We rent handling equipment to factories that need machines or conveyors loaded for one contract or season.
We want a linear gantry robot on its own pillars, 100 units a year.

1. Carry 80 kg at full performance, and up to 127 kg on heavier jobs.
2. Travel 5.0 m along, 0.5 m across and 1.0 m vertically, at up to 2.6, 2.0 and 3.0 m/s.
3. Bring the tool face down to 1.1 m above the floor and up to 1.75 m. Leave 3.3 m clear between the supports at floor level, and 1.25 m of height under all fixed parts between them.
4. Return to a taught point within 0.2 mm.
5. Fit a bay 7.5 m long, 2.5 m deep and 4.0 m high, moving parts included.
6. Weigh under 3.6 t without the control cabinet. Taken down, no piece may be longer than 7.0 m.
7. Stand true on floors that are up to 8 mm high or low at either support.
8. Customers will run it into its ends. It must survive that at top speed with 127 kg, and a power failure must not drop the load.
9. Last 20,000 km of long travel at 80 kg. Our fitters service it on site with ordinary hand tools.
10. Connect to our separate 400 V three-phase cabinet, and part from it without rewiring. The tool face is ISO 9409-1-125-6-M10. Bring power, control, Ethernet and two 16 mm air hoses to the tool.
11. Keep hall dust out of the electrics.
12. Cost no more than €55,000 to build, without the cabinet.

The maker is a steel fabrication and machining shop. Its saw takes stock up to 6 m, and its mills are too short for long work, which it buys outside by the hour.

# The design

**What moves, and how hard it hits**

1. I estimate 170 kg for the carriage, 192 kg for the cross arm with its head, and 87 kg for the ram. With 127 kg on the tool, 576 kg moves along the beam and 214 kg hangs on the vertical axis (2.1 kN).
2. The worst load is a run into an end stop. Along the beam the masses alone bring 0.5 × 576 × 2.6² = 1.9 kJ. With the rotor, which counts as about 250 kg, and the drive's peak push over the buffer's 70 mm, it is 0.5 × 826 × 2.6² + 8,900 × 0.07 = 3.4 kJ, at an estimated 59 kN. This load sizes the stops and the columns' feet. Stiffness sizes the beam and arm.

**One beam and a sliding boom**

3. A bridge on two parallel beams would carry the load between supports. It needs four columns, though, and two more at about 0.52 t each would bring 3.2 t to 4.2 t, over the limit. It also doubles the long milling. With only 0.5 m of cross travel, a cantilever on one beam is enough.
4. A fixed arm with the ram running along it would always stand out over the customer's machine. I slide the whole arm instead. The ram's centre moves from 450 to 950 mm in front of the beam's centre.
5. The beam's length follows from the stroke: 5,000 + 750 of carriage + 2 × 22 of stop dogs + 2 × 8 of gap + 2 × 195 of buffers = 6,200 mm. That is beyond the saw, so two lengths are butt welded 600 mm inboard of a column, where bending is lower than at mid-span.

**A beam that must not twist**

6. The beam is S355 hollow section, 406.4 × 304.8 × 15.9 mm. At mid-span it sags 5,650 × 4,500³ / (48 × 210,000 × 3.1×10⁸) = 0.16 mm under the moving parts.
7. Ram and load at 950 mm twist it with 2.0 kNm. The closed section (J about 5.9×10⁸ mm⁴) lets the tool drop about 0.05 mm. An open I-section of the same area, 20 mm thick, has a J near 2.8×10⁶ and would twist some 200 times as much, before any help from warping.
8. Machining the beam itself would be slow. Bars are welded on top, and only they are milled, all in one clamping on a hired long-bed mill. This choice serves the price.

**Columns for uneven floors**

9. Each shaft is an octagon, 450 mm across flats, from two folded halves of 9.5 mm plate. Its cut corners leave room for the foot screws inside a 560 mm plate. A square shaft of the same width would push the screws outward and need a bigger foot.
10. The beam rests on eight hollow M36 × 2 screws with M20 tie bolts through them. They level it by 10 mm either way. The columns unscrew from the anchored floor plates when a rental ends.

**Three drives from one set of parts**

11. A 5 m ball screw would whirl long before the 3,900 rpm that a 40 mm lead needs. A belt that long is a soft spring, and on the vertical axis a broken one drops the ram. All axes therefore use a module 3 helical rack and a 20-tooth pinion, 200 mm a turn.
12. Pinion, adjusting plate and gearbox size are common to all three, which also serves the price.

| Axis | Motor, ratio | Rated / peak force | Needed with 127 kg |
|---|---|---|---|
| Along | 22 Nm, 5 | 3.28 / 8.9 kN | 3.3 kN at 4 m/s² |
| Across | 10 Nm, 7 | 2.09 / 6.2 kN | 4.6 kN at 8 m/s² |
| Vertical | 22 Nm, 5 | 3.28 / 8.9 kN | 6.3 kN at 9 m/s² upward |

The last column includes the rotors, taken as solid discs, but no chain drag. The two short strokes need 8 and 9 m/s² (v²/s) just to touch top speed.

13. Peak force puts 8,900 × 0.0318 = 283 Nm on the 32 mm output shaft, or 44 MPa in torsion. The tooth forces also bend it at its shoulder with about 0.46 kNm, or 143 MPa. Its life at the keyway is for the gearbox supplier to confirm.
14. The vertical brake holds 32 × 5 / 0.0318 = 5.0 kN against 2.1 kN.

**Guides and moving pieces**

15. Ball rails of size 35, 30 and 25 carry the three axes, each on four blocks. The long-axis blocks stand close to the arm, at 160 and 215 mm to each side, so that the carriage plate does not sag and tilt them.
16. The carriage is 36 mm aluminium plate. Steel would add 98 kg before cut-outs, all of it to be accelerated.
17. The arm is 203 mm square tube with a 6.35 mm wall. With the ram 800 mm beyond the front blocks it bends about 0.09 mm.
18. The ram is an aluminium extrusion. Some 150 m a year justifies a die, and the section brings the rail lands and the rack's fin with it.

**Stops that must take the abuse**

19. Hydraulic buffers end the long and vertical strokes, and polymer buffers the short one. The long-axis buffers lie low between the rack and the rear rail, and push on steel dogs that hang from the carriage's ends.

**Lines to a tool that never stops moving**

20. Plugs and air unions sit on a closed box under mid-beam. The long chain is fixed near the middle, so 4.2 m of it serves the 5.0 m stroke. Its upper run is too long to hang free, so it glides on acetal bars, or on its own lower run, in a trough behind the beam.
21. Two shorter chains serve the arm and the ram. Resolver signals end at a board in a second box on the carriage, so only one data line returns to the cabinet.

**Making**

- Beam and arm: sawn tube with welded bars, stress relieved, then milled from one zero.
- Floor, foot and head plates: flame or plasma cut, then drilled.
- Brackets, trays and boxes: laser cut and folded, with bends open to the brake.
- Carriage, head and drive stand: milled aluminium.
- Small blocks: sawn from bright bar in stock sizes, so only holes and seats are cut.
- Bought: motors, gearboxes, racks, rails, chains, buffers, connectors.

**Assembly and service**

1. Anchor the floor plates, bolt on the columns and run in the levelling screws.
2. Lay the beam, level it and tighten the tie bolts. Add rails, rack, interface box and trough.
3. Slide on the blocks, then fit carriage, end stops and long chain.
4. Slide in the arm, fit the head, and lower in the ram from a crane.
5. Fit the drives and set each mesh with its push screw. Add the upper chains, lines and covers.

The felt wheel that oils each pinion comes out with the drive in mesh. Before the vertical drive is removed, the ram is lowered onto its buffer.

**Check against the brief**

1. Load: met on drive force. Motor heating on a hard cycle is to be tested.
2. Strokes: met, at 5.0, 0.5 and 1.0 m. Speeds: within the motors' 4,500 rpm, at 3,900, 4,200 and 4,500. The vertical axis has no reserve, and the peak torque left near top speed is to be tested.
3. Tool face: met, 976 to 1,976 mm. Clearances: met, 3,700 mm between floor plates and 1,400 mm under the interface plate. The cabinet's plugs and cables hang lower, and the fitters tie them up as they plug them in. That they stay within the 150 mm to spare is not shown: the hoods need side entry, and their depth and the cables' bends must be checked.
4. Return within 0.2 mm: to be tested. Gearbox play is 0.03 mm at the rack; the mesh setting decides the rest. The mesh is drawn with 0.2 mm of play, so the push screw must set it closer.
5. Bay: met, about 6.5 × 2.15 × 3.6 m. The long chain's bow stands past the beam at one end.
6. Mass: met, 3.2 t. Longest piece: met, 6.33 m with its stops.
7. Floor: met, 10 mm either way.
8. End runs: missed on paper. With the drives pushing at peak force, estimated energies are 3.4, 1.4 and 2.7 kJ against buffers of 3.25, 1.25 and 2.35 kJ. All three axes need larger buffers with room to spare, which may lengthen the machine; stops and feet must be worked out for their forces, and the end runs tested. Power failure: met for a load at rest, which the brake holds with 5.0 kN against 2.1 kN. A stop from full speed relies on the cabinet braking first, and is to be tested.
9. Life: estimated at 25,000 km with 80 kg, to be tested; 127 kg shortens it to about 15,000 km. The sum against the 20,000 km asked is still to be set out for blocks, racks and gearboxes. Hand tools: missed in part. Two guide-block screws under the arm need a stub key, and a few others an angled key. The cross-axis blocks are screwed on from under the carriage, and the upper vertical ones partly from behind the arm's flange, so the carriage or the head must come off to change them. Both keys come with the machine. Will the buyer accept a hoist on site for changing those blocks?
10. Connections: met at the cabinet's end, with plugs, push-in air unions, one earth screw and a clamp for the motor cable. Tool lines: met, with power, control and Ethernet in one socket and two unions for 16 mm hose, on the ram's side, centred 126 to 240 mm above the tool face. Tool face: met, with the standard's threads, pin hole and 80 mm pilot on a full 160 mm round. The ram is only 150 mm deep, so the round is a step 8 mm high on the flange's underside, which passes below the leg of the ram's lower stop.
11. Dust: to be tested. The boxes have gaskets that run inside the lid screws, as dust would pass any screw hole within the gasket line. Thread lock closes the screws' threads, except those of the cable entry and of the earth screw inside the box, which must be sealed too. The heads need no seals, so toothed washers under them can earth the lid under the beam. The rails are open and rely on wipers.
12. Price: not costed. Parts and hours must be priced against the €55,000 before release. Common drive parts, folded columns and a single long milling job serve it.

The larger buffers, with their stops, are not in the model that follows. They hold up its release.

design.py (build123d, millimetres) builds the pieces and their assembly, and ends with product, the parts list, where each made piece names the folder of its shop programs. Part 1 of 4:

FILE: design.py
"""A1 runs along the beam (x), A2 slides the cross arm (y), A3 lifts the ram (z).
Each axis has a servo motor, a planetary gearbox, a helical rack, ball guides and an energy chain."""

import cmath
import math
from collections import Counter, defaultdict
from contextlib import contextmanager
from itertools import accumulate, pairwise, product as every
from types import SimpleNamespace as Sizes

from build123d import *


UP, DOWN, LEFT, RIGHT, FRONT, BACK = (0, 0, 1), (0, 0, -1), (-1, 0, 0), (1, 0, 0), (0, -1, 0), (0, 1, 0)
ON_FLOOR = (Align.CENTER, Align.CENTER, Align.MIN)
HANGING = (Align.CENTER, Align.CENTER, Align.MAX)


def both(size, about=0):
    return about - size, about + size


def row(length, pitch):
    """Stations at a pitch, evenly inside a length."""
    count = math.ceil(length / pitch)
    return [(length - (count - 1) * pitch) / 2 + k * pitch for k in range(count)]


def spots(way, xs, ys, zs):
    """A grid of screw seats that look along way."""
    lists = [v if isinstance(v, (list, tuple)) else [v] for v in (xs, ys, zs)]
    return [Plane(point, z_dir=way).location for point in every(*lists)]


def circle_of(way, diameter, count, start, z):
    turns = [cmath.rect(diameter / 2, math.radians(start + 360 * k / count)) for k in range(count)]
    return [spot for p in turns for spot in spots(way, p.real, p.imag, z)]


def at(where, pattern):
    """A pattern of seats, laid at one place or several."""
    return [place * spot for place in (where if isinstance(where, list) else [where]) for spot in pattern]


def seen_from(owner, seats):
    return at(owner.inverse(), seats)


def raised(seats, height):
    return [seat * Pos(0, 0, height) for seat in seats]


def behind(seats, wall):
    """The seats on the other side of a wall."""
    return [seat * Rot(180, 0, 0) for seat in raised(seats, -wall)]


def frame(origin, x_dir, z_dir):
    return Plane(origin, x_dir=x_dir, z_dir=z_dir).location


# ---- Screws: thread pitch, clearance hole, counterbore, head diameter, key ----
PITCH = {3: 0.5, 4: 0.7, 5: 0.8, 6: 1, 8: 1.25, 10: 1.5, 12: 1.75, 16: 2, 20: 2.5}
CLEARANCE = {3: 3.4, 4: 4.5, 5: 5.5, 6: 6.6, 8: 9, 10: 11, 12: 13.5, 16: 17.5, 20: 22}
COUNTERBORE = {6: 11, 8: 15, 10: 18, 12: 20, 16: 26}
CAP_HEAD = {3: 5.5, 4: 7, 5: 8.5, 6: 10, 8: 13, 10: 16, 12: 18, 16: 24}
CAP_KEY = {3: 2.5, 4: 3, 5: 4, 6: 5, 8: 6, 10: 8, 12: 10, 16: 14}
BUTTON_HEAD = {4: (7.6, 2.2, 2.5), 5: (9.5, 2.75, 3), 6: (10.5, 3.3, 4)}
HEXAGON_HEAD = {8: (13, 5.3), 20: (30, 12.5)}
LEAD_IN = 0.8
EASE, BURNT_EASE = 0.25, 0.5  # edges of laser-cut and of torch-cut pieces that are too large to tumble are dressed by hand before coating
CLINCH_NUT, CLINCH_SHANK = {4: Sizes(hole=5.4, d=7.9, h=2), 6: Sizes(hole=8.7, d=11, h=4)}, 0.9  # self-clinching nuts
STANDOFF_D = {3: 4.2, 5: 7.1, 6: 8.7}  # self-clinching standoffs
WASHER = {6: (6.4, 11, 0.7), 10: (10.5, 20, 2), 20: (21, 37, 3)}

# ---- Sheet: thickness, and its inside bend radius ----
THIN, LIGHT, MEDIUM, HEAVY, STOUT, THICK = 1.9, 2.28, 3.04, 4.76, 6.35, 9.53
BEND = {THIN: 2.5, LIGHT: 2.5, MEDIUM: 4, HEAVY: 6, STOUT: 8, THICK: 16}

RANGE = {"A1": (-480, 4520), "A2": (-125, 375), "A3": (-500, 500)}
ARM_X = -1975

# ---- Columns ----
BEAM_UNDERSIDE, COLUMN_SPAN = 1750, 4500
FLOOR_SIDE, FLOOR_T = 800, 31.75
ANCHOR_D, ANCHOR_OFFSET = 24, 345  # for M20 bonded anchors, which belong to the site
FOOT_SIDE, FOOT_T, FOOT_BOLT_NEAR, FOOT_BOLT_FAR = 560, 50.8, 155, 220
SHAFT_FLATS, SHAFT_TOP = 450, 1640
SHELL_T = THICK
SHAFT_H = SHAFT_TOP - FLOOR_T - FOOT_T
CAPITAL_L, CAPITAL_W, CAPITAL_T, CAPITAL_R = 720, 470, 25.4, 25
COLUMN_VENT = 120
GUSSET_L, GUSSET_H, GUSSET_NOSE, GUSSET_TOE, GUSSET_T, GUSSET_Y = 120, 150, 50, 15, 15.88, 72
JACK_X, JACK_Y = 300, 170
JACK_D, JACK_PITCH, JACK_SHANK, JACK_TIP, JACK_FLATS, JACK_HEAD = 36, 2, 95, 1.5, 50.8, 20  # levels the beam by 10 either way
JACK_NUT_FLATS, JACK_NUT_H = 55, 18
COLUMNS = [Pos(x, 0, 0) for x in both(COLUMN_SPAN / 2)]
FOOT_BOLTS = spots(UP, both(FOOT_BOLT_FAR), both(FOOT_BOLT_NEAR), 0) + spots(UP, both(FOOT_BOLT_NEAR), both(FOOT_BOLT_FAR), 0)
JACKS = spots(UP, both(JACK_X), both(JACK_Y), 0)

# ---- Beam ----
BEAM_W, BEAM_H, BEAM_R = 406.4, 304.8, 32
BEAM_WALL = 15.875
BEAM_HALF = 3081
SEAM_X = -1650  # two lengths, butt welded near a column and ground flush, as the saw ends at 6 m
BEAM_TOP, BEAM_Z = BEAM_UNDERSIDE + BEAM_H, BEAM_UNDERSIDE + BEAM_H / 2
BEAM = Pos(0, 0, BEAM_Z)
PAD_L, PAD_W, PAD_T = 680, 88.9, 25.4  # a bar under each lower corner of the beam
PADS = [Pos(0, y, BEAM_UNDERSIDE - PAD_T) for y in both(JACK_Y)]
BULKHEAD_T, BULKHEAD_GAP, BULKHEAD_HOLE, BULKHEAD_INSET = 9.53, 0.4, 150, 330
END_W, END_T, END_ABOVE, END_BELOW, END_HOLE_INSET = 460, 19.05, 10, 32, 17
STOP_L, STOP_W, STOP_POST, STOP_Y, STOP_GRIP = 63.5, 76.2, 32, 38, 48
STOP_LOW, STOP_STEP, STOP_HIGH = 50, 170, 245
END_PLATES = [BEAM * Pos(x, 0, 0) for x in (-BEAM_HALF - END_T, BEAM_HALF)]
STOPS = [BEAM * Pos(0, STOP_Y, 0) * Rot(0, 0, turn) * Pos(BEAM_HALF + END_T, 0, 0) for turn in (180, 0)]
STOP_BOLTS = spots(RIGHT, 0, both(20), (75, 120))

# ---- Ball guides, flange type, to DIN 645 ----
GUIDE_35 = Sizes(rail_w=34, rail_h=29, pitch=80, screw=8, sunk=12, height=48, width=100, body=80, length=112, gap=7.5, flange=18, across=82, along=62, bolt=10)
GUIDE_30 = Sizes(rail_w=28, rail_h=26, pitch=80, screw=8, sunk=12, height=42, width=90, body=70, length=97, gap=6, flange=16, across=72, along=52, bolt=10)
GUIDE_25 = Sizes(rail_w=23, rail_h=22, pitch=60, screw=6, sunk=9, height=36, width=70, body=58, length=84, gap=5.5, flange=14, across=57, along=45, bolt=8)
GUIDE_PLAY = 0.05
DATUM_H = 3  # of the shoulders that the blocks are set against


def block_bolts(guide):
    return spots(UP, both(guide.along / 2), both(guide.across / 2), guide.height)


def rail_bolts(guide, length):
    return spots(UP, row(length, guide.pitch), 0, 0)


# ---- Racks and pinions: module 3, helical, 200 mm a turn ----
MODULE, PINION_TEETH, TOOTH_PITCH, PRESSURE_ANGLE, BACKLASH = 3, 20, 10, 20, 0.1
HELIX = math.acos(MODULE * math.pi / TOOTH_PITCH)
PINION_R, PINION_W = PINION_TEETH * TOOTH_PITCH / (2 * math.pi), 31
RACK_W, RACK_BACK, RACK_HOLE, RACK_HOLE_PITCH, RACK_SUNK = 29, 26, 9, 125, 9
RACK_L, RACK_STOCK_L = {"A1": 6000, "A2": 1000, "A3": 1250}, 2000


def rack_bolts(length):
    return spots(UP, row(length, RACK_HOLE_PITCH), RACK_HOLE - RACK_BACK, -RACK_W / 2)


# ---- Drive unit: origin on the gearbox flange, motor toward +z, rack toward -y ----
MESH_Z = -79.5  # middle of the pinion
PINION_TOP, PINION_LOW = MESH_Z + PINION_W / 2, MESH_Z - PINION_W / 2
ADJUSTER_L, ADJUSTER_W, ADJUSTER_T, ADJUSTER_SLOT, ADJUSTER_R = 246, 124, 18, 3, 8
ADJUSTER_BOLTS = spots(UP, both(110), both(40), -ADJUSTER_T)
SPIGOT_D, SPIGOT_L, OUTPUT_D, COLLAR_D = 90, 30, 32, 40
GEARBOX_BOLTS, GEARBOX_GRIP = circle_of(DOWN, 120, 4, 45, 0), 9
OUTPUT_L, OUTPUT_THREAD, OUTPUT_THREAD_L, PINION_HUB = 58, 12, 28, 50  # centre hole DIN 332 DS M12
SHOULDER_Z = PINION_LOW + 1 + OUTPUT_L
KEY_W, KEY_H, KEY_L, KEY_SUNK = 10, 8, 50, 5  # DIN 6885
RETAINER_D, RETAINER_T = 42, 6
WHEEL_AT = cmath.rect(2 * PINION_R, math.pi - 2 * math.pi / PINION_TEETH)  # felt wheel, on the open side of each drive
WHEEL = Pos(WHEEL_AT.real, WHEEL_AT.imag, 0)
AXLE_FLATS, AXLE_HEAD, AXLE_D, AXLE_THREAD, AXLE_THREAD_L, AXLE_PLAY = 15.875, 20, 12, 14, 16, 0.2
AXLE_FIT, AXLE_PITCH, AXLE_RELIEF, AXLE_NECK = 0.08, 1.5, 3, 11.7
AXLE_INLET, AXLE_INLET_L, AXLE_BORE, AXLE_OUTLET, AXLE_PLUG = 7.5, 73, 5, 2.5, 6
FITTING_THREAD, FITTING_PITCH, FITTING_L, FITTING_H = 10, 1, 6, 16
CLIP_GROOVE, CLIP_T, CLIP_D, AXLE_TIP = 9, 1.1, 18.5, 4
CLIP_Z = (PINION_LOW - AXLE_PLAY - CLIP_T, PINION_TOP + AXLE_PLAY)
BACK_OFF = 7  # the unit goes in this far from the rack
PUSHER_L, PUSHER_W, PUSHER_H = 57, 22.225, 19.05
PUSHER = Pos(0, ADJUSTER_W / 2 + BACK_OFF + 1 + PUSHER_W / 2, -ADJUSTER_T)
PUSHER_BOLTS, PUSH_SCREW_L = spots(UP, both(18), 0, 0), 45

# Planetary gearbox and servo motor: bought units
GEAR_MODULE, RING_TEETH, GEAR_LOW, GEAR_HIGH, PLANET_PIN = 1.25, 72, 47, 67, 12
CASE_D, CASE_FLANGE, CASE_FLANGE_T, CASE_L, GEARBOX_L = 108, 101, 14, 100, 150
HUB_D, HUB_LOW, HUB_HIGH, CLAMP_D, CLAMP_H, MOTOR_SHAFT_L = 55, 78, 138, 80, 20, 58
CLAMP_SEAT, CLAMP_ACCESS = Plane((29, 9, HUB_HIGH - CLAMP_H / 2), z_dir=BACK).location, 14
OUTPUT_BEARING, OUTPUT_BEARING_Z, OUTPUT_SEAL, SEAL_Z = (45, 75, 20), (-20, 17), (45, 62, 7), -28  # 32009 X
INPUT_BEARING, INPUT_BEARING_Z = (55, 90, 18), 82  # 6011
DRIVE_END_BEARING, DRIVE_END_Z, REAR_BEARING, REAR_Z = (40, 80, 18), 4, (30, 62, 16), 168  # 6208, 6206
MOTOR_L, MOTOR_CAP_L, MOTOR_FLANGE_T, STACK_LOW, STACK_HIGH, WINDING = 190, 55, 16, 42, 112, 14
BRAKE_LOW, BRAKE_HIGH, RESOLVER_LOW, RESOLVER_HIGH, PLUG_Z, PLUG_OUT, PLUG_L = 131, 164, 190, 216, 165, 24, 60
LARGE = Sizes(name="large", side=192, spigot=180, circle=215, bolt=12, shaft=38, stator=166, rotor=110, brake=124, cap=132, sun=18, planet=27)
SMALL = Sizes(name="small", side=155, spigot=130, circle=165, bolt=10, shaft=32, stator=126, rotor=80, brake=104, cap=112, sun=12, planet=30)
RUNNING = 0.04  # on the diameter of bearings' bores
LIP_SQUEEZE, BEARING_FLOAT = 0.9, 0.5

# ---- A1: seats, rails and rack on the beam ----
A1_RAIL_Y = 145
A1_BLOCK_X = (160, 215)  # front and rear pair, to each side of the arm: close to it, so that the carriage does not sag and tilt them
RAIL_SEAT_L, RACK_SEAT_L = 1520, RACK_L["A1"] / 4  # four bars are welded in line, and milled as one
RAIL_SEAT_W, RAIL_SEAT_BAR, RAIL_SEAT_H = 50.8, 25.4, 21
RAIL_JOINT, RAIL_OVERHANG = 400, 20  # the joints are staggered, so that a rail bridges each seam and one block crosses at a time
A1_RAIL_L = {"A1 rail": 2 * RAIL_SEAT_L + RAIL_JOINT, "A1 short rail": 2 * RAIL_SEAT_L - RAIL_JOINT}
RACK_SEAT_BAR, RACK_SHOULDER = 31.75, 10
A1_RAIL_Z = BEAM_TOP + RAIL_SEAT_H

# ---- Carriage: origin on its top, under the middle of the arm ----
CARRIAGE_X, CARRIAGE_Y, CARRIAGE_T, CARRIAGE_R = (-420, 330), (-220, 485), 36, 12
CARRIAGE_TOP = A1_RAIL_Z + GUIDE_35.height + CARRIAGE_T - DATUM_H
CARRIAGE = Pos(ARM_X, 0, CARRIAGE_TOP)
CARRIAGE_POCKETS = [((-130, 200), (-80, 80)), ((-130, 110), (210, 280))]  # from below
POCKET_DEPTH, POCKET_R = 20, 15
CABLE_GROOVE_X, CABLE_GROOVE_Y, CABLE_GROOVE_W, CABLE_GROOVE_DEPTH = (-240, 175), 150, 36, 10
GROOVE_COVER_X, GROOVE_COVER_W = (-170, 100), 66  # keeps the lines off the A2 rack and rails
GROOVE_COVER_BOLTS = spots(UP, (-115, 88), both(25, CABLE_GROOVE_Y), 0)
CABLE_NOTCH_X, CABLE_NOTCH_Y = (157, 283), 360
CARRIAGE_GRIP, PINION_RELIEF_D, PINION_RELIEF = 22, 40, 12
A1_DRIVE = CARRIAGE * Pos(-295, 30, ADJUSTER_T)
A1_BLOCKS = [frame((ARM_X + way[0] * x, y, A1_RAIL_Z), way, UP) for way in (LEFT, RIGHT) for x, y in zip(A1_BLOCK_X, both(A1_RAIL_Y))]  # on all axes the grease nipples look outward
A1_SEAT_Y = [(-A1_RAIL_Y - GUIDE_35.width / 2, 1 - A1_RAIL_Y + GUIDE_35.width / 2), both(GUIDE_35.width / 2 + 1, A1_RAIL_Y)]  # the front blocks are the datum; the rear ones follow their rail
A1_RAILS = {piece: [frame((-side * RAIL_JOINT, side * A1_RAIL_Y, A1_RAIL_Z), (side * way, 0, 0), UP) for side in (-1, 1)] for piece, way in zip(A1_RAIL_L, (1, -1))}
A1_RACK_Y, A1_RACK_Z = A1_DRIVE.position.Y - PINION_R, A1_DRIVE.position.Z + MESH_Z
A1_RACK = Pos(-RACK_L["A1"] / 2, A1_RACK_Y, A1_RACK_Z)
RACK_SEAT_H = A1_RACK_Z - RACK_W / 2 - BEAM_TOP
RAIL_SEATS = [[Pos((k - 2) * RAIL_SEAT_L, y, A1_RAIL_Z) for y in both(A1_RAIL_Y)] for k in range(4)]
RACK_SEATS = [Pos((k - 2) * RACK_SEAT_L, A1_RACK_Y, A1_RACK_Z) for k in range(4)]

# ---- Cross arm: origin on the tube's centre line, above the middle of the beam ----
ARM_SIDE, ARM_R, ARM_Y = 203.2, 16, (-412, 948)
ARM_WALL = 6.35
ARM_SEAT_BAR, ARM_SEAT_H, ARM_SEAT_Y = 19.05, 17, (-404, 942)
WIDE_SEAT_X, NARROW_SEAT_W = (-157, -30), 50.8
A2_RAIL_X, A2_BLOCK_Y = 58, (-150, 419)
A2_RAIL_L = ARM_SEAT_Y[1] - ARM_SEAT_Y[0]
A2_RAIL_Z = CARRIAGE_TOP - DATUM_H + GUIDE_30.height
A2_SEAT_X, A2_SEAT_Y = both(A2_RAIL_X + GUIDE_30.width / 2), ((CARRIAGE_Y[0] - 15, A2_BLOCK_Y[0] + 55), (A2_BLOCK_Y[1] - 55, CARRIAGE_Y[1] + 15))
ARM_Z = A2_RAIL_Z + ARM_SEAT_H + ARM_SIDE / 2
ARM, ARM_TOP = Pos(ARM_X, 0, ARM_Z), Pos(ARM_X, 0, ARM_Z + ARM_SIDE / 2)
ARM_SEATS = Pos(ARM_X, ARM_SEAT_Y[0], A2_RAIL_Z)
FLANGE_SIDE, FLANGE_T = 220, 22
ARM_CAP_T, HAND_HOLE, STRIKER_W, STRIKER_LOW = 25.4, 80, 100, -215
ARM_CAP = ARM * Pos(0, ARM_Y[1], 0)
ARM_COVER_SIDE, ARM_COVER_BOLTS = 150, spots(BACK, both(62), ARM_CAP_T, both(62))
A2_DRIVE = frame((ARM_X - 195, 330, A2_RAIL_Z - RACK_W / 2 - MESH_Z), BACK, UP)
A2_BLOCKS = [frame((ARM_X + x, y, A2_RAIL_Z), way, DOWN) for y, way in zip(A2_BLOCK_Y, (FRONT, BACK)) for x in both(A2_RAIL_X)]
A2_RAILS = [frame((ARM_X + x, ARM_SEAT_Y[0], A2_RAIL_Z), BACK, DOWN) for x in both(A2_RAIL_X)]
A2_RACK = A2_DRIVE * Pos(580, -PINION_R, MESH_Z) * Rot(0, 180, 0)
STAND_H = A2_DRIVE.position.Z - ADJUSTER_T - CARRIAGE_TOP
STAND_Y, STAND_RELIEF_Y, STAND_DECK, STAND_GRIP = (-62, 96), -22, 27, 70
STAND_BOLTS = spots(UP, both(110), (0, 78), -ADJUSTER_T - STAND_H)
STAND_GATE_X, STAND_GATE_H = both(PINION_R + MODULE + 2, WHEEL_AT.real), 44  # the felt wheel comes out through it

# ---- Head: origin on the face that carries the A3 blocks ----
HEAD_T, HEAD_HALF_W, HEAD_Z, HEAD_R = 30, 105, (-215, 165), 10
WING_T, WING_ROOT, WING_END, WING_HALF_H = 20, 140, 305, 127
HEAD_Y = ARM_Y[0] - FLANGE_T - HEAD_T
HEAD = Pos(ARM_X, HEAD_Y, ARM_Z)
HEAD_BOLTS, HEAD_DOWELS = spots(FRONT, (*both(42), *both(76)), HEAD_T, (-78, 55)), spots(FRONT, both(65), HEAD_T, 0)
HEAD_GRIP, DOWEL_D, DOWEL_L, DOWEL_PRESS, DOWEL_PLAY = 17, 10, 30, 0.02, 0.04
A3_RAIL_X, A3_BLOCK_Z, A3_PINION_X, A3_PINION_Z = 60, (-140, 116), 210, -10
A3_DRIVE = HEAD * frame((A3_PINION_X, ADJUSTER_T, A3_PINION_Z), UP, BACK)
A3_BLOCKS = [HEAD * frame((x, -GUIDE_25.height, z), way, BACK) for z, way in zip(A3_BLOCK_Z, (DOWN, UP)) for x in both(A3_RAIL_X)]
A3_SEAT_X = both(A3_RAIL_X + GUIDE_25.width / 2)
LUG_W, LUG_Z, BUFFER_GROOVE = 47, (-71, 23), 13  # the A3 buffers run in grooves between the blocks, up to this lug
WING_Z = both(WING_HALF_H, A3_PINION_Z)
HOOD_X, HOOD_Y = 186, -103
HOOD_BOLTS = (spots(UP, (205, 275), -WING_T / 2, WING_Z[1]) + spots(DOWN, (205, 275), -WING_T / 2, WING_Z[0])
              + spots(RIGHT, WING_END, -WING_T / 2, both(80, A3_PINION_Z)))

# ---- Ram: origin in the middle of the profile's foot ----
RAM_W, RAM_D, RAM_L, RAM_R, RAM_FOOT = 203, 150, 1536, 8, 1504
RAM_WALL, RAM_BOSS, RAM_PAD, RAM_SEAT_STOCK = 12, 28, 19, 3
RAM_Y = HEAD_Y - GUIDE_25.height - RAM_D / 2
RAM = Pos(ARM_X, RAM_Y, RAM_FOOT)
FIN_END, FIN_T, FIN_STOCK = 173, 18, 4
A3_RAIL_L, A3_RAIL_Z = 1480, 52
A3_RAILS = [RAM * frame((x, RAM_D / 2, A3_RAIL_Z), UP, BACK) for x in both(A3_RAIL_X)]
A3_RACK = A3_DRIVE * Pos(-630, -PINION_R, MESH_Z)
FIN_Y = A3_RACK.position.Y - RACK_W / 2 - RAM_Y
RAM_END_X, RAM_END_Y = both(RAM_W / 2 - 16), both(RAM_D / 2 - 16)
RAM_PAD_Y = (RAM_D - RAM_PAD) / 2
RAM_FOOT_BOLTS, RAM_TOP_BOLTS = spots(DOWN, RAM_END_X, RAM_END_Y, 0), spots(UP, RAM_END_X, RAM_END_Y, 0) + spots(UP, both(28), RAM_PAD_Y, 0)
RAM_DOWELS, DOWEL_DEPTH, DOWEL_SLOT = spots(DOWN, both(40), RAM_PAD_Y, 0), DOWEL_L / 2 + 3, 14  # one locates the tool flange, the other clocks it in a slot
RAM_CAP_T, RAM_CAP_TONGUE, RAM_CAP_REACH, RAM_CAP_FILLET, RAM_END_GRIP = 24, 60, 123, 12, 13
TOOL_T, TOOL_ROUND, TOOL_STEP, TOOL_CIRCLE, TOOL_PILOT, TOOL_PILOT_DEPTH, TOOL_PIN = 28, 160, 8, 125, 80, 8, 10  # ISO 9409-1-125-6-M10
TOOL_PIN_SEAT = spots(DOWN, TOOL_CIRCLE / 2, 0, -TOOL_T)
SHELF_REACH, SHELF_LEG, SHELF_T, SHELF_W, SHELF_Z, SHELF_GAP = 76.2, 50.8, 12.7, 200, 39, 5
SHELF_FACING = 1.5  # milled off the rolled angle, so that its buffer stands square
SHELF = RAM * frame((0, RAM_D / 2, SHELF_Z), LEFT, DOWN)
SHELF_BOLTS = spots(BACK, (-60, -20, 20, 60), 0, 24)
STRIP_W, STRIP_L = 64, 520
STRIP = RAM * Pos(RAM_W / 2 + 6 + STRIP_W / 2, FIN_Y - FIN_T, 396)
STRIP_BOLTS = spots(FRONT, -14, 0, row(STRIP_L, 220))
GROMMET_D, GROMMET_BORE, GROMMET_LIP, GROMMET_DEPTH = 56, 48, 0.8, RAM_WALL + 5
GROMMET = RAM * Plane((RAM_W / 2, -15, 1010), z_dir=RIGHT).location

# ---- Buffers, reference switches and lubrication ----
# An end run from top speed with the greatest load, the rotor and the drive's peak push counted, brings 3.4 kJ on A1 (at 59 kN), 1.4 kJ on A2 and 2.7 kJ on A3: more than these buffers are rated for
BUFFER = Sizes(d=90, l=80, stroke=38, stud=16, stud_l=15)
END_BUFFER = Sizes(d=50, l=195, stroke=70, stud=12, stud_l=14, rod=14, button=28, button_l=12)
LONG_BUFFER = Sizes(d=45, l=195, stroke=50, stud=12, stud_l=12, rod=14, button=28, button_l=12)
BUMPER_D, BUMPER_T, BUMPER_GRIP, BUMPER_OFFSET = 100, 15.88, 6, 5  # steel discs let into the carriage's front and rear edges
BUMPER_RECESS_W, BUMPER_RECESS, BUMPER_RECESS_R = 124, 16, 10
BUMPER_BOLTS = spots(UP, both(41), -BUMPER_OFFSET, 0)
DOG_W, DOG_H, DOG_T, DOG_STRIKE = 63.5, 80, 22.225, 57  # hangs from each end of the carriage; the buffer meets it so far below its top
DOGS = [CARRIAGE * Pos(x, STOP_Y, 0) * Rot(0, 0, turn) for x, turn in zip(CARRIAGE_X, (180, 0))]
DOG_BOLTS = spots(RIGHT, 0, (*both(18), 0), -12)
A2_BUMPERS = raised([CARRIAGE * frame((0, y, -BUMPER_OFFSET - CARRIAGE_T / 2), along, way) for y, along, way in zip(CARRIAGE_Y, (LEFT, RIGHT), (FRONT, BACK))], -BUMPER_RECESS)
A1_BUFFER = spots(LEFT, 0, 0, CARRIAGE_TOP - DOG_STRIKE - BEAM_Z)
A2_BUFFERS = raised(A2_BUMPERS, BUMPER_T)
A3_BUFFER_Y = RAM_D / 2 + 2 + LONG_BUFFER.d / 2
CAP_BUFFER, SHELF_BUFFER = spots(DOWN, 0, A3_BUFFER_Y, 0), spots(DOWN, 0, A3_BUFFER_Y - RAM_D / 2, SHELF_FACING)
# Each cam covers the last 20 of its stroke (A1 left, A2 out, A3 up) and the overrun, so its switch tells which way the reference edge lies
CAM_L, CAM_W, CAM_H, CAM_GRIP, CAM_LEAD = 160, 25.4, 19.05, 11, 20
SWITCH_D, SWITCH_PITCH, SWITCH_L, SWITCH_GAP, SWITCH_PLUG, SWITCH_NUT_FLATS, SWITCH_NUT_H = 12, 1, 100, 1.5, 10, 17, 4
CAM_BOLTS, CAM_BEYOND = spots(UP, both(50), 0, 0), CAM_L / 2 - CAM_LEAD
A1_SWITCH_AT, A2_SWITCH_AT, A3_SWITCH_AT = (-200, -75), (430, -40), (127, 95)
CAMS = {"A1": Pos(ARM_X + A1_SWITCH_AT[0] + RANGE["A1"][0] - CAM_BEYOND, A1_SWITCH_AT[1], BEAM_TOP),
        "A2": ARM * frame((ARM_SIDE / 2, A2_SWITCH_AT[0] + RANGE["A2"][1] + CAM_BEYOND, A2_SWITCH_AT[1]), BACK, RIGHT),
        "A3": RAM * frame((A3_SWITCH_AT[0], FIN_Y + FIN_STOCK, ARM_Z + A3_SWITCH_AT[1] - RAM_FOOT - RANGE["A3"][1] - CAM_BEYOND), UP, BACK)}
SWITCHES = {"A1": Pos(ARM_X + A1_SWITCH_AT[0], A1_SWITCH_AT[1], BEAM_TOP + CAM_H + SWITCH_GAP),
            "A2": ARM * frame((ARM_SIDE / 2 + CAM_H + SWITCH_GAP, *A2_SWITCH_AT), BACK, RIGHT),
            "A3": ARM * frame((A3_SWITCH_AT[0], CAMS["A3"].position.Y + CAM_H + SWITCH_GAP, A3_SWITCH_AT[1]), UP, BACK)}
OILER_D, OILER_L, OILER_BASE_T, OILER_RISE = 66, 180, 6, 40
OILER_BOLTS = spots(UP, both(103), 0, 0)
OILERS = {"carriage": CARRIAGE * frame((-395, 350, 0), FRONT, UP), "arm": HEAD * frame((-HEAD_HALF_W, HEAD_T / 2, 11), UP, LEFT)}
DIVIDER_L, DIVIDER_W, DIVIDER_H = 64, 26, 30
DIVIDER_BOLTS = spots(UP, both(24), 0, 0)
DIVIDERS = {"carriage": CARRIAGE * Pos(-255, -190, 0), "arm": HEAD * Pos(66, HEAD_T / 2, HEAD_Z[1])}

# ---- Energy chains: x along the fixed run, z toward the inside of the bend ----
LINK, LINK_H, LINK_W, LINK_CHEEK, LINK_PIN, LINK_PLAY, LINK_BAR = 91, 74, 200, 16, 20, 0.2, (24, 6)
CHAIN_END_H, CHAIN_END_L, CHAIN_END_RAMP, CHAIN_END_THREAD = LINK_H + 2 * LINK_PLAY, 56, 3, 23
COMB_L, COMB_Z, SEPARATOR_Y, SEPARATOR_T, LINK_RECESS = 28, (-12.5, -8.5), 46, 2, (34, 58, 1.5)
TROUGH_FLOOR, TROUGH_Y, TRAY_FLOOR, TRAY_X, ARCH_X = 1840, 700, 2326, 220, 292
FEED_X, TOW_X = 310, -150  # the A1 chain's fixed end, and its moving end: left of the arm's middle, so that the bow stays clear of it at the stroke's right end
# swing, back: how far the stops let a pin turn each way. One link without its stops is drawn for all chains
CHAINS = {
    "A1": Sizes(place=Pos(FEED_X, TROUGH_Y, TROUGH_FLOOR + CHAIN_END_H / 2), fixed="frame", moving="carriage", links=46, start=5, size=38, way=1, swing=26.3, back=4, closes=1),
    "A2": Sizes(place=frame((ARM_X + TRAY_X, 470, TRAY_FLOOR + CHAIN_END_H / 2), BACK, UP), fixed="carriage", moving="arm", links=14, start=4, size=6, way=-1, swing=31, back=1, closes=13),
    "A3": Sizes(place=frame((ARM_X + ARCH_X, -262, 2645), UP, FRONT), fixed="arm", moving="ram", links=16, start=5, size=6, way=1, swing=31, back=1, closes=8)}
PIVOT_BACK = 30  # the moving end of the A1 chain is a pivoting bracket
BOW_BEND, SAG, CLIMB_LINKS = 26, 3.8, 2  # at each pin of the A1 chain's bow, and of its slopes; the links that climb to the moving end
TOW_RISE = CHAIN_END_H + 0.5 + sum(LINK * math.sin(math.radians(SAG * (k + 1))) for k in range(CLIMB_LINKS))


def chain_headings(axis, start, size):
    """The heading of each link. The bend begins start links from the fixed end and is size links long.
    The A1 chain bends on past the top to a slope of size degrees, sags down, glides, and climbs to the carriage."""
    count = CHAINS[axis].links
    if axis != "A1":
        return [min(180, max(0, 180 / size * (k + 0.5 - start))) for k in range(count)]
    slope = lambda k: size - SAG * (k - start - (180 + size) / BOW_BEND)
    climb = lambda k: SAG * max(0, k + 2 + CLIMB_LINKS - count)
    return [min(max(0, BOW_BEND * (k + 0.5 - start)), 180 + max(slope(k + 0.5), -climb(k))) for k in range(count - 1)] + [180]


def chain_pins(headings):
    return [0j, *accumulate(cmath.rect(LINK, math.radians(heading)) for heading in headings)]


def rolled(axis, travel):
    """The angles at the pins after the axis has travelled so far."""
    chain = CHAINS[axis]
    tip = lambda start, size: chain_pins(chain_headings(axis, start, size))[-1]
    goal = (complex(ARM_X + TOW_X - FEED_X, TOW_RISE) if axis == "A1" else tip(chain.start, chain.size)) + chain.way * travel
    start, size = chain.start + chain.way * travel / (2 * LINK), chain.size
    for _ in range(8):
        here = tip(start, size)
        by_start, by_size = (tip(start + 0.01, size) - here) * 100, (tip(start, size + 0.01) - here) * 100
        start, size = start + ((goal - here) / by_size).imag / (by_start / by_size).imag, size + ((goal - here) / by_start).imag / (by_size / by_start).imag
    return [b - a for a, b in pairwise([0, *chain_headings(axis, start, size)])]


def link_places(axis):
    headings = list(accumulate(rolled(axis, 0)))
    return [CHAINS[axis].place * Pos(pin.real, 0, pin.imag) * Rot(0, -heading, 0) for pin, heading in zip(chain_pins(headings), headings)]


def chain_bolts(way):
    """Screw seats of a chain end, on its inner (UP) or outer (DOWN) face."""
    return spots(way, (13, 43), both((LINK_W - LINK_CHEEK) / 2), way[2] * CHAIN_END_H / 2)


LINKS = {axis: link_places(axis) for axis in CHAINS}
FIXED_END = {axis: links[0] for axis, links in LINKS.items()}
MOVING_END = {axis: links[-1] * Pos(LINK, 0, 0) * Rot(0, 0, 180) for axis, links in LINKS.items()}
CHANNEL_W = LINK_W + 16  # inside trough, tray and cradles
WINDOW_L, WINDOW_W, WINDOW_R, WINDOW_AHEAD = 160, 168, 12, 100  # the lines pass the sheet in front of each end of the A1 chain
GUARD_T, GUARD_LIP, GUARD_BARB = 2, 6, 0.8

# ---- Trough behind the beam ----
TROUGH_L, TROUGH_H, TROUGH_LIP, TROUGH_START = 1950, 150, 28, -2720
TROUGHS = [Pos(TROUGH_START + k * TROUGH_L, TROUGH_Y, TROUGH_FLOOR) for k in range(3)]
FEED_WINDOW = Pos(FEED_X - WINDOW_AHEAD, TROUGH_Y, TROUGH_FLOOR)
RIB, RIB_Z = 9.525, (6, 100)
OUTRIGGERS = [Pos(trough.position.X + x, BEAM_W / 2, TROUGH_FLOOR - MEDIUM) for trough in TROUGHS for x in (450, 450 + TROUGH_L / 2)]
OUTRIGGER_L, OUTRIGGER_FLANGE, OUTRIGGER_RISE, OUTRIGGER_DROP, OUTRIGGER_TIP, OUTRIGGER_KNEE = 640, 50, 105, 70, 28, 150
OUTRIGGER_BOLTS = spots(BACK, 0, 0, (5, 80))
CLAW_Y, CLAW_L, CLAW_H, CLAW_NOSE, CLAW_HEEL = 130, 30, 24, 17, 10  # the clamps bear on the lower ribs, and leave the trough's floor smooth
CLAWS = [Pos(0, TROUGH_Y - BEAM_W / 2, 0) * Rot(0, 0, turn) * Pos(0, CLAW_Y, 0) for turn in (0, 180)]
CLAW_ACCESS = 12  # notches in the lips, for the driver
GLIDER_L, GLIDER_W, GLIDER_H, GLIDER_RAMP = (FEED_X - TROUGH_START) / 3, 25.4, 19.05, 3  # level with the fixed end, and right up to it
GLIDER_GROWTH = 4  # gap between the acetal bars, and length of their slots
GLIDERS = [Pos(TROUGH_START + (k + 0.5) * GLIDER_L, TROUGH_Y, TROUGH_FLOOR + CHAIN_END_H - GLIDER_H / 2) * Rot(0, 0, turn) * Pos(0, CHANNEL_W / 2, 0) for k in range(3) for turn in (0, 180)]
GLIDER_BOLTS = spots(BACK, [x - GLIDER_L / 2 for x in row(GLIDER_L, 300)], 0, 0)

# ---- Folded boxes: origin in the middle of the back, the lid toward +z ----
CABINET_SIZE, BOX_SIZE = Sizes(l=290, w=200, h=95, rim=26, screw=6), Sizes(l=170, w=170, h=70, rim=24, screw=5)
BOX_T, BOX_END_RIM, BOX_GAP, BOX_RELIEF, BOX_BOLT_INSET = THIN, 14, 0.4, 2, 20
BOX_ENDS = [Rot(0, 0, turn) for turn in (180, 0)]
LID_R, LID_RISE, LID_BOLT_INSET = 3, 4, (32, 12.5)
GASKET_W, GASKET_T, GASKET_INSET = 6, 3, 5


def corner_bolts(size, way):
    """Screw seats under the lid (UP) or on the back (DOWN)."""
    x, y = LID_BOLT_INSET if way == UP else (BOX_BOLT_INSET, BOX_BOLT_INSET)
    return spots(way, both(size.l / 2 - x), both(size.w / 2 - y), size.h if way == UP else 0)


def rim_level(size):
    """The lid seats on standoffs, which stand out of the rim."""
    return size.h - LID_RISE + BOX_T


# ---- Heavy-duty connectors to EN 175301-801 ----
SIZE_10B, SIZE_24B = Sizes(l=93, holes=83, cutout=66), Sizes(l=140, holes=130, cutout=112)
SOCKET_W, SOCKET_H, SOCKET_FLANGE, SOCKET_CUTOUT_W, SOCKET_TAIL = 43, 29, 4, 35, 14


def socket_bolts(size):
    return spots(UP, both(size.holes / 2), both(16), 0)


# ---- Interface under the middle of the beam ----
PANEL_W, PANEL_T, PANEL_Z = 315, THICK, (1400, 1900)
PANEL = Pos(8, BEAM_W / 2, PANEL_Z[0])
PANEL_BOLTS = spots(BACK, both(120), 0, (410, 470))
CABINET = PANEL * frame((0, PANEL_T, 130), LEFT, BACK)
SOCKET_LEVEL, UNION_LEVEL, ENTRY_LEVEL = 60, 27, 46
SOCKETS = {"motors": CABINET * frame((52, -CABINET_SIZE.w / 2, SOCKET_LEVEL), RIGHT, FRONT), "tool": CABINET * frame((-72, -CABINET_SIZE.w / 2, SOCKET_LEVEL), RIGHT, FRONT),
           "data": CABINET * frame((-CABINET_SIZE.l / 2, -20, SOCKET_LEVEL), BACK, LEFT)}
SOCKET_SIZES = {"motors": SIZE_24B, "tool": SIZE_10B, "data": SIZE_10B}
UNION_D, UNION_PITCH, UNION_FLATS, UNION_L, UNION_NUT_H, UNION_SPACING = 27, 1.5, 32, 34, 6, 42  # for 16 mm hose
UNIONS = dict(zip(("air 2", "air 1"), at(CABINET, spots(RIGHT, CABINET_SIZE.l / 2, both(UNION_SPACING / 2, -20), UNION_LEVEL))))
ENTRY_L, ENTRY_W, ENTRY_T, ENTRY_CUTOUT = 210, 46, 10, (176, 28)
ENTRY = CABINET * frame((0, CABINET_SIZE.w / 2, ENTRY_LEVEL), RIGHT, BACK)
ENTRY_BOLTS = spots(UP, both(97), both(14), 0)
SOCKET_BOLTS = {name: at(place, socket_bolts(SOCKET_SIZES[name])) for name, place in SOCKETS.items()}
WALL_BOLTS = at(ENTRY, ENTRY_BOLTS) + SOCKET_BOLTS["motors"] + SOCKET_BOLTS["tool"]
CLEAT_L, CLEAT_W, CLEAT_H, CLEAT_BORE = 58, 30, 42, 28  # for the cabinet's motor cable
CLEAT, CLEAT_BOLTS = PANEL * frame((0, PANEL_T, 325), LEFT, BACK), spots(UP, both(20), 0, 0)

# ---- Earthing: x along each ring terminal ----
TERMINAL_T, TERMINAL_L = 1, 22
EARTH_INSIDE, EARTH_OUTSIDE = CABINET * Pos(50, -62, BOX_T), PANEL * frame((-125, PANEL_T, 275), DOWN, BACK)
PANEL_EARTH, TROUGH_EARTH = PANEL * frame((125, PANEL_T, 275), RIGHT, BACK), frame((900, 10 - TROUGH_LIP - CHANNEL_W / 2, TROUGH_H), FRONT, UP)
BEAM_EARTHS = [frame((220, BEAM_W / 2, 1810), DOWN, BACK)] + [frame((seat.position.X - 80, BEAM_W / 2, seat.position.Z), RIGHT, BACK) for seat in at(TROUGHS, [TROUGH_EARTH])]
STRAPS = list(zip(BEAM_EARTHS, [PANEL_EARTH] + at(TROUGHS, [TROUGH_EARTH])))

# ---- Outlet for the tool, on the ram's right side ----
OUTLET_L, OUTLET_W, OUTLET_WINDOW = 232, 72, (192, 44)
OUTLET = RAM * frame((RAM_W / 2, -21, 140), UP, RIGHT)
OUTLET_BOLTS = spots(UP, both(107), both(19), 0)
TOOL_SOCKET = OUTLET * Pos(-42, 0, HEAVY)
TOOL_UNIONS = dict(zip(("air 2", "air 1"), at(OUTLET, spots(UP, both(UNION_SPACING / 2, 51), 0, HEAVY))))

# ---- Hanger, tray and resolver box on the carriage ----
HANGER_X, HANGER_Y, HANGER_WEB_Y = (-375, 433), (295, 590), 350
TOW_ARM_X, TOW_ARM_Y, TOW_ARM_LIP, TOW_ARM_R = (-455, -90), (390, 820), 36, 15  # the part of the hanger's floor that reaches over the trough
RETURN_Y = 490  # the lines turn on the tow arm, and run back along the hanger's floor here
HANGER_FLOOR = MOVING_END["A1"].position.Z + CHAIN_END_H / 2 - CARRIAGE_TOP
HANGER_BOLTS = spots(DOWN, (-330, -90, 130, 305), 314, -CARRIAGE_T)
HANGER_WINDOW = CARRIAGE * Pos(TOW_X - WINDOW_AHEAD, TROUGH_Y, HANGER_FLOOR + STOUT)
TRAY_Y, TRAY_H = (270, 930), 35
TRAY = Pos(ARM_X + TRAY_X, 0, TRAY_FLOOR)
TRESTLE_W, TRESTLE_FOOT, TRESTLE_LEDGE, TRESTLE_Y, TRESTLE_KNEE, TRESTLE_TIP = 140, 36, 48, (390, 780), 485, 32
TRESTLE_H = TRAY_FLOOR - MEDIUM - CARRIAGE_TOP
TRESTLE = CARRIAGE * Pos(TRAY_X, 0, 0)
TRESTLE_BOLTS = spots(UP, both(TRESTLE_W / 2 + 23), (408, 467), 0)
TRAY_BOLTS = spots(UP, both(35), (420, 750), -MEDIUM)
COUPLING_L, COUPLING_H = 100, 73  # size 10B, on edge; the tool lines run on unbroken between the two
COUPLINGS = dict(zip(("Signal coupling", "Line coupling"), [TRAY * Pos(x, 335, 0) for x in both(68)]))
COUPLING_BOLTS = spots(DOWN, 0, both(30), 0)
EASEL_W, EASEL_FOOT, EASEL_L, EASEL_TILT, EASEL_Y = 170, 90, 258, 25, 500
EASEL = CARRIAGE * Pos(HANGER_X[1], EASEL_Y, HANGER_FLOOR + STOUT)
EASEL_BOLTS = spots(UP, -65, both(55), 0)
BOX = EASEL * Rot(0, 90 - EASEL_TILT, 0) * Pos(BOX_SIZE.l / 2 + 5 - EASEL_L, 0, 0)
GLANDS = spots(FRONT, (-45, -15, 15, 45), -BOX_SIZE.w / 2, 21) + spots(FRONT, (-30, 0, 30), -BOX_SIZE.w / 2, 46)
GLAND_D, GLAND_PITCH, GLAND_L, GLAND_FLATS, GLAND_NUT_H = 16, 1.5, 25, 19, 3
BOARD_L, BOARD_W, BOARD_T, BOARD_R, SPACER_H = 128, 100, 1.6, 3, 10
BOARD = BOX * Pos(0, 7, SPACER_H)
BOARD_BOLTS = spots(UP, both(BOARD_L / 2 - 5), both(BOARD_W / 2 - 5), 0)
BOARD_PLUGS = {"data": (-45, -42), "A1 resolver": (-17, -42), "A2 resolver": (11, -42), "A3 resolver": (39, -42),
               "A1 switch": (-17, 42), "A2 switch": (6, 42), "A3 switch": (29, 42)}
SWITCH_THREADS = {"Carriage": (spots(UP, *A1_SWITCH_AT, 0), SWITCH_D, CARRIAGE_T), "Head": (spots(BACK, A3_SWITCH_AT[0], HEAD_T, A3_SWITCH_AT[1]), SWITCH_D, HEAD_T + WING_T),
                  "Inner tray bracket": (spots(LEFT, -TRESTLE_W / 2, A2_SWITCH_AT[0], ARM_Z + A2_SWITCH_AT[1] - CARRIAGE_TOP), SWITCH_D, STOUT)}

# ---- Posts, duct and cradles on the arm and the ram ----
POST_SIDE, POST_WALL, POST_R, SOLE_SIDE, SOLE_T, SOLE_X, CROSSBAR_T = 76.2, 3.175, 7, 130, THICK, 25, THICK
POST_H = MOVING_END["A2"].position.Z - CHAIN_END_H / 2 - HEAVY - ARM_TOP.position.Z - SOLE_T
SOLES = {"A2": ARM_TOP * Pos(SOLE_X, 512, 0), "A3": ARM_TOP * Pos(SOLE_X, FIXED_END["A3"].position.Y - CHAIN_END_H / 2 - CROSSBAR_T - POST_SIDE / 2, 0)}
POSTS = {"A2": SOLES["A2"] * Pos(0, 0, SOLE_T), "A3": SOLES["A3"] * Pos(22, 0, SOLE_T)}
SOLE_BOLTS = spots(UP, both(52), both(52), 0)
GALLOWS = POSTS["A2"] * Pos(0, 0, POST_H)
GALLOWS_X, GALLOWS_HALF_W, GALLOWS_DROP, GALLOWS_NOSE = (-48, 308), 60, 105, 45
CROSSBAR = POSTS["A3"] * Pos(0, POST_SIDE / 2, POST_H - 5)
CROSSBAR_X, CROSSBAR_HALF_H = (-30, ARCH_X + 60), 36
CRADLE_L, CRADLE_H, CRADLE_START, CRADLE_WINDOW, CRADLE_WINDOW_AT = 225, 48, -10, (100, 115), 130
OUTREACH_H, OUTREACH_LEG_Y, OUTREACH_END = 76, 8, ARCH_X + CHANNEL_W / 2
OUTREACH = RAM * Pos(RAM_W / 2, 0, MOVING_END["A3"].position.Z - RAM_FOOT + 20)
OUTREACH_BOLTS = spots(RIGHT, 0, (-35, -7), both(22))
DUCT_W, DUCT_H, DUCT_FOOT, DUCT_Y = 110, 50, 22, (-130, 290)
DUCT_BOLTS = spots(UP, both(DUCT_W / 2 + 14), (DUCT_Y[0] + 30, DUCT_Y[1] - 30), 0)

# ---- Lines: diameter and jacket ----
LINES = {"tool power": (11, "#d9d23a rubber"), "tool control": (15, "#d9d23a rubber"), "air 1": (16, "#c9ced6 rubber"), "air 2": (16, "#3f62b5 rubber"),
         "ethernet": (7, "#c9ced6 rubber"), "A3 power": (14, "black rubber"), "data": (8, "#8d9298 rubber"), "A1 power": (14, "black rubber"), "A2 power": (12, "black rubber"),
         "A1 resolver": (8, "#55595e rubber"), "A2 resolver": (8, "#55595e rubber"), "A3 resolver": (8, "#55595e rubber"),
         "A1 switch": (5, "black rubber"), "A2 switch": (5, "black rubber"), "A3 switch": (5, "black rubber")}
TOOL_LINES = ["ethernet", "tool power", "tool control", "air 2", "air 1"]
# The lanes of each chain, from the front or the left: the motor lines lie as far from the signals as they can
CARRIED = {"A1": ["data", *TOOL_LINES, "A3 power", "A2 power", "A1 power"], "A2": ["A3 switch", "A3 resolver", *TOOL_LINES, None, "A3 power"], "A3": [None, *TOOL_LINES]}
LANE, LANES = 18, 9


def lane(axis, line):
    return LANE * (CARRIED[axis].index(line) - LANES // 2)


# ======== Features ========


def block(xs, ys, zs, mode=Mode.ADD):
    with Locations((min(xs), min(ys), min(zs))):
        Box(abs(xs[1] - xs[0]), abs(ys[1] - ys[0]), abs(zs[1] - zs[0]), align=Align.MIN, mode=mode)


def disc(d, low, high, mode=Mode.ADD):
    with Locations((0, 0, low)):
        Cylinder(d / 2, high - low, align=ON_FLOOR, mode=mode)


def drill(seats, d, depth):
    """Holes that go down from the seats."""
    with Locations(*seats):
        Cylinder(d / 2, depth, align=HANGING, mode=Mode.SUBTRACT)


def drill_point(seats, d, angle=118):
    with Locations(*seats):
        Cone(0, d / 2, d / 2 / math.tan(math.radians(angle / 2)), align=HANGING, mode=Mode.SUBTRACT)


def tap(seats, d, depth):
    """Blind threads; the core hole goes three pitches further."""
    drill(seats, d, depth)
    drill(seats, round(d - PITCH[d] + 0.01, 1), depth + 3 * PITCH[d])


def clear(seats, d, grip, sunk=0):
    """Clearance holes that rise from the seats, with a counterbore above the grip."""
    drill(raised(seats, grip), CLEARANCE[d], grip)
    if sunk:
        drill(raised(seats, grip + sunk), COUNTERBORE[d], sunk)


def folded(line, t):
    """Section of a bent sheet that lies to the left of the line."""
    r, points = BEND[t], [Vector(p) for p in line]
    ways = [(b - a).normalized() for a, b in pairwise(points)]
    sides = [Vector(-w.Y, w.X) for w in ways]
    left = [points[0] + sides[0] * t, *(p + (n + m) * (t / (1 + n.dot(m))) for p, n, m in zip(points[1:], sides, sides[1:])), points[-1] + sides[-1] * t]
    with BuildSketch() as section:
        Polygon(*points, *left[::-1], align=None)
        for p, q, a, b in zip(points[1:], left[1:], ways, ways[1:]):
            inside, outside = (q, p) if a.cross(b).Z > 0 else (p, q)
            fillet(section.vertices().sort_by_distance(outside)[0], r + t)
            fillet(section.vertices().sort_by_distance(inside)[0], r)
    return section.sketch


def outline(*corners):
    return Face(Wire.make_polygon(corners))


def rounded(xs, ys, r):
    with BuildSketch() as shape:
        with Locations((sum(xs) / 2, sum(ys) / 2)):
            RectangleRounded(xs[1] - xs[0], ys[1] - ys[0], r)
    return shape.sketch


def tube_section(w, h, wall, r):
    with BuildSketch() as shape:
        RectangleRounded(w, h, r)
        RectangleRounded(w - 2 * wall, h - 2 * wall, r - wall, mode=Mode.SUBTRACT)
    return shape.sketch


def hexagon(flats):
    with BuildSketch() as shape:
        RegularPolygon(flats / 2, 6, major_radius=False)
    return shape.sketch


def along_x(sketch, xs, mode=Mode.ADD):
    """Extrudes a sketch in (y, z)."""
    extrude(Plane.YZ.offset(xs[0]) * sketch, xs[1] - xs[0], dir=RIGHT, mode=mode)

def along_y(sketch, ys, mode=Mode.ADD):
    """Extrudes a sketch in (x, z)."""
    extrude(Plane.XZ.offset(-ys[0]) * sketch, ys[1] - ys[0], dir=BACK, mode=mode)


def along_z(sketch, zs, mode=Mode.ADD):
    extrude(Plane.XY.offset(zs[0]) * sketch, zs[1] - zs[0], dir=UP, mode=mode)


def turned(*corners, mode=Mode.ADD):
    """Revolves (radius, z) corners about z."""
    revolve(Plane.XZ * outline(*corners), Axis.Z, mode=mode)


def ease_rim(plate, axis, size):
    """Breaks the outline's edges on both faces."""
    faces = plate.faces().sort_by(axis)
    chamfer(faces[0].outer_wire().edges() + faces[-1].outer_wire().edges(), size)


def ease_sheet(sheet, t, size):
    """Breaks the outline's edges on both skins of a folded sheet."""
    skins = [face for face in sheet.faces() if 2 * face.area > t * face.outer_wire().length]
    shared = Counter(edge for face in skins for edge in face.outer_wire().edges())
    if size:
        chamfer([edge for edge, count in shared.items() if count == 1], size)


def lead_in(d, z, way):
    """A chamfer at the mouth of a bore on the z axis."""
    turned((0, z), (d / 2 + LEAD_IN, z), (d / 2, z - way * LEAD_IN), (0, z - way * LEAD_IN), mode=Mode.SUBTRACT)


def toothed(teeth, module, addendum, dedendum, thinning, pressure=PRESSURE_ANGLE):
    """An involute wheel with a tooth on +x."""
    pitch_r, pressure = teeth * module / 2, math.radians(pressure)
    base_r, root_r, tip_r = pitch_r * math.cos(pressure), pitch_r - dedendum, pitch_r + addendum
    involute = lambda r: math.tan(a := math.acos(min(1, base_r / r))) - a
    half = lambda r: math.pi / (2 * teeth) - thinning / (2 * pitch_r) + involute(pitch_r) - involute(r)
    radii = [max(base_r, root_r) + (tip_r - max(base_r, root_r)) * k for k in (0, 0.25, 0.5, 0.75, 1)]
    point = lambda tooth, r, side: ((p := cmath.rect(r, 2 * math.pi * tooth / teeth + side * half(r))).real, p.imag)
    edges = []
    for k in range(teeth):
        for side in (-1, 1):
            edges.append(Edge.make_spline([point(k, r, side) for r in radii]))
            if root_r < base_r:
                edges.append(Edge.make_line(point(k, root_r, side), point(k, base_r, side)))
        edges += [Edge.make_line(point(k, tip_r, -1), point(k, tip_r, 1)), Edge.make_line(point(k, root_r, 1), point(k + 1, root_r, -1))]
    return Face(Wire(edges))


def drive_window():
    """The opening that passes spigot, pinion and felt wheel."""
    small, large = PINION_R + MODULE + BACK_OFF / 2 + 2, SPIGOT_D / 2 + BACK_OFF / 2 + 2
    lean = cmath.rect(1, math.acos((large - small) / abs(WHEEL_AT)))
    way, shift = WHEEL_AT / abs(WHEEL_AT), BACK_OFF / 2 * 1j
    point = lambda p: ((p + shift).real, (p + shift).imag)
    with BuildSketch() as window:
        with BuildLine():
            wide = ThreePointArc(point(large * way * lean), point(-large * way), point(large * way / lean))
            narrow = ThreePointArc(point(WHEEL_AT + small * way * lean), point(WHEEL_AT + small * way), point(WHEEL_AT + small * way / lean))
            Line(wide @ 0, narrow @ 0)
            Line(wide @ 1, narrow @ 1)
        make_face()
    return window.sketch


def drive_seat(place, depth, thread_through=False):
    """Window and threads for a drive unit and its mesh block."""
    extrude(place * Pos(0, 0, -ADJUSTER_T) * drive_window(), depth, dir=-Plane(place).z_dir, mode=Mode.SUBTRACT)
    if thread_through:
        drill(at(place, ADJUSTER_BOLTS), 10, depth)
        drill(at(place * PUSHER, PUSHER_BOLTS), 8, depth)
    else:
        tap(at(place, ADJUSTER_BOLTS), 10, 19)
        tap(at(place * PUSHER, PUSHER_BOLTS), 8, 19)


# ======== Columns ========


def make_floor_plate():
    with BuildPart() as plate:
        along_z(rounded(both(FLOOR_SIDE / 2), both(FLOOR_SIDE / 2), 8), (0, FLOOR_T))
        ease_rim(plate, Axis.Z, BURNT_EASE)
        drill(raised(FOOT_BOLTS, FLOOR_T), 20, FLOOR_T)
        drill(spots(UP, both(ANCHOR_OFFSET), (*both(ANCHOR_OFFSET), 0), FLOOR_T) + spots(UP, 0, both(ANCHOR_OFFSET), FLOOR_T), ANCHOR_D, FLOOR_T)
    return plate.part


def make_foot_plate():
    with BuildPart() as plate:
        along_z(rounded(both(FOOT_SIDE / 2), both(FOOT_SIDE / 2), 8), (0, FOOT_T))
        ease_rim(plate, Axis.Z, BURNT_EASE)
        disc(COLUMN_VENT, 0, FOOT_T, Mode.SUBTRACT)
        clear(FOOT_BOLTS, 20, FOOT_T)
    return plate.part


def make_column_shell():
    """Half of the octagon; the seams lie between the gussets."""
    far, near = SHAFT_FLATS / 2, SHAFT_FLATS / 2 * math.tan(math.pi / 8)
    with BuildPart() as shell:
        along_z(folded([(far, 0), (far, near), (near, far), (-near, far), (-far, near), (-far, 0)], SHELL_T), (0, SHAFT_H))
    return shell.part


def make_column_head_plate():
    with BuildPart() as plate:
        along_z(rounded(both(CAPITAL_L / 2), both(CAPITAL_W / 2), CAPITAL_R), (0, CAPITAL_T))
        ease_rim(plate, Axis.Z, BURNT_EASE)
        disc(COLUMN_VENT, 0, CAPITAL_T, Mode.SUBTRACT)
        drill(raised(JACKS, CAPITAL_T), JACK_D, CAPITAL_T)
    return plate.part


def make_gusset():
    with BuildPart() as gusset:
        along_y(outline((0, 0), (0, -GUSSET_H), (GUSSET_TOE, -GUSSET_H), (GUSSET_L, -GUSSET_NOSE), (GUSSET_L, 0)), both(GUSSET_T / 2))
    return gusset.part


def make_levelling_screw():
    """Hollow: the beam rests on its head, and the tie bolt passes through it."""
    with BuildPart() as screw:
        along_z(hexagon(JACK_FLATS), (0, JACK_HEAD))
        turned((0, 0), (0, -JACK_SHANK), (JACK_D / 2 - JACK_TIP, -JACK_SHANK), (JACK_D / 2, JACK_TIP - JACK_SHANK), (JACK_D / 2, 0))
        disc(CLEARANCE[20], -JACK_SHANK, JACK_HEAD, Mode.SUBTRACT)
    return screw.part


# ======== Beam ========


def beam_length(side):
    """One of the two lengths, with the threads that fall on it."""
    xs = sorted((SEAM_X, side * BEAM_HALF))
    mine = lambda seats: [s for s in seen_from(BEAM, seats) if xs[0] < s.position.X < xs[1]]
    with BuildPart() as beam:
        along_x(tube_section(BEAM_W, BEAM_H, BEAM_WALL, BEAM_R), xs)
        drill(mine(at(OUTRIGGERS, OUTRIGGER_BOLTS) + at(PANEL, PANEL_BOLTS)), 10, BEAM_WALL)
        drill(mine(BEAM_EARTHS), 6, BEAM_WALL)
        if side < 0:
            drill(mine(at(CAMS["A1"], CAM_BOLTS)), 6, BEAM_WALL)
    return beam.part


def make_left_beam():
    return beam_length(-1)


def make_right_beam():
    return beam_length(1)


def make_bulkhead():
    inset = BEAM_WALL + BULKHEAD_GAP
    with BuildPart() as plate:
        along_x(rounded(both(BEAM_W / 2 - inset), both(BEAM_H / 2 - inset), BEAM_R - BEAM_WALL), both(BULKHEAD_T / 2))
        drill(spots(RIGHT, BULKHEAD_T / 2, 0, 0), BULKHEAD_HOLE, BULKHEAD_T)
    return plate.part


def make_beam_pad():
    with BuildPart() as pad:
        Box(PAD_L, PAD_W, PAD_T, align=ON_FLOOR)
        drill(spots(UP, both(JACK_X), 0, PAD_T), 20, PAD_T)
    return pad.part


def make_end_plate():
    """The corner holes take the lifting gear."""
    zs = (-BEAM_H / 2 - END_BELOW, BEAM_H / 2 + END_ABOVE)
    with BuildPart() as plate:
        along_x(rounded(both(END_W / 2), zs, 8), (0, END_T))
        ease_rim(plate, Axis.X, EASE)
        clear(spots(RIGHT, 0, both(END_W / 2 - END_HOLE_INSET), (zs[0] + END_HOLE_INSET, zs[1] - END_HOLE_INSET)), 12, END_T)
        drill(at(Pos(END_T, STOP_Y, 0), STOP_BOLTS), 12, END_T)
    return plate.part


def make_stop_block():
    """Its post carries the end buffer, which lies low between the rack and the rear rail."""
    with BuildPart() as stop:
        block((0, STOP_L), both(STOP_W / 2), (STOP_LOW, STOP_HIGH))
        block((STOP_POST, STOP_L), both(STOP_W / 2), (STOP_STEP, STOP_HIGH), Mode.SUBTRACT)
        clear(STOP_BOLTS, 12, STOP_GRIP, STOP_L - STOP_GRIP)
        tap(A1_BUFFER, END_BUFFER.stud, END_BUFFER.stud_l + 4)
    return stop.part


def make_rail_seat():
    with BuildPart() as seat:
        block((0, RAIL_SEAT_L), both(RAIL_SEAT_W / 2), (-RAIL_SEAT_H, RAIL_SEAT_BAR - RAIL_SEAT_H))
        block((0, RAIL_SEAT_L), (-GUIDE_35.rail_w / 2, RAIL_SEAT_W), (0, RAIL_SEAT_BAR), Mode.SUBTRACT)
        drill(rail_bolts(GUIDE_35, RAIL_SEAT_L), GUIDE_35.screw, RAIL_SEAT_H)
    return seat.part
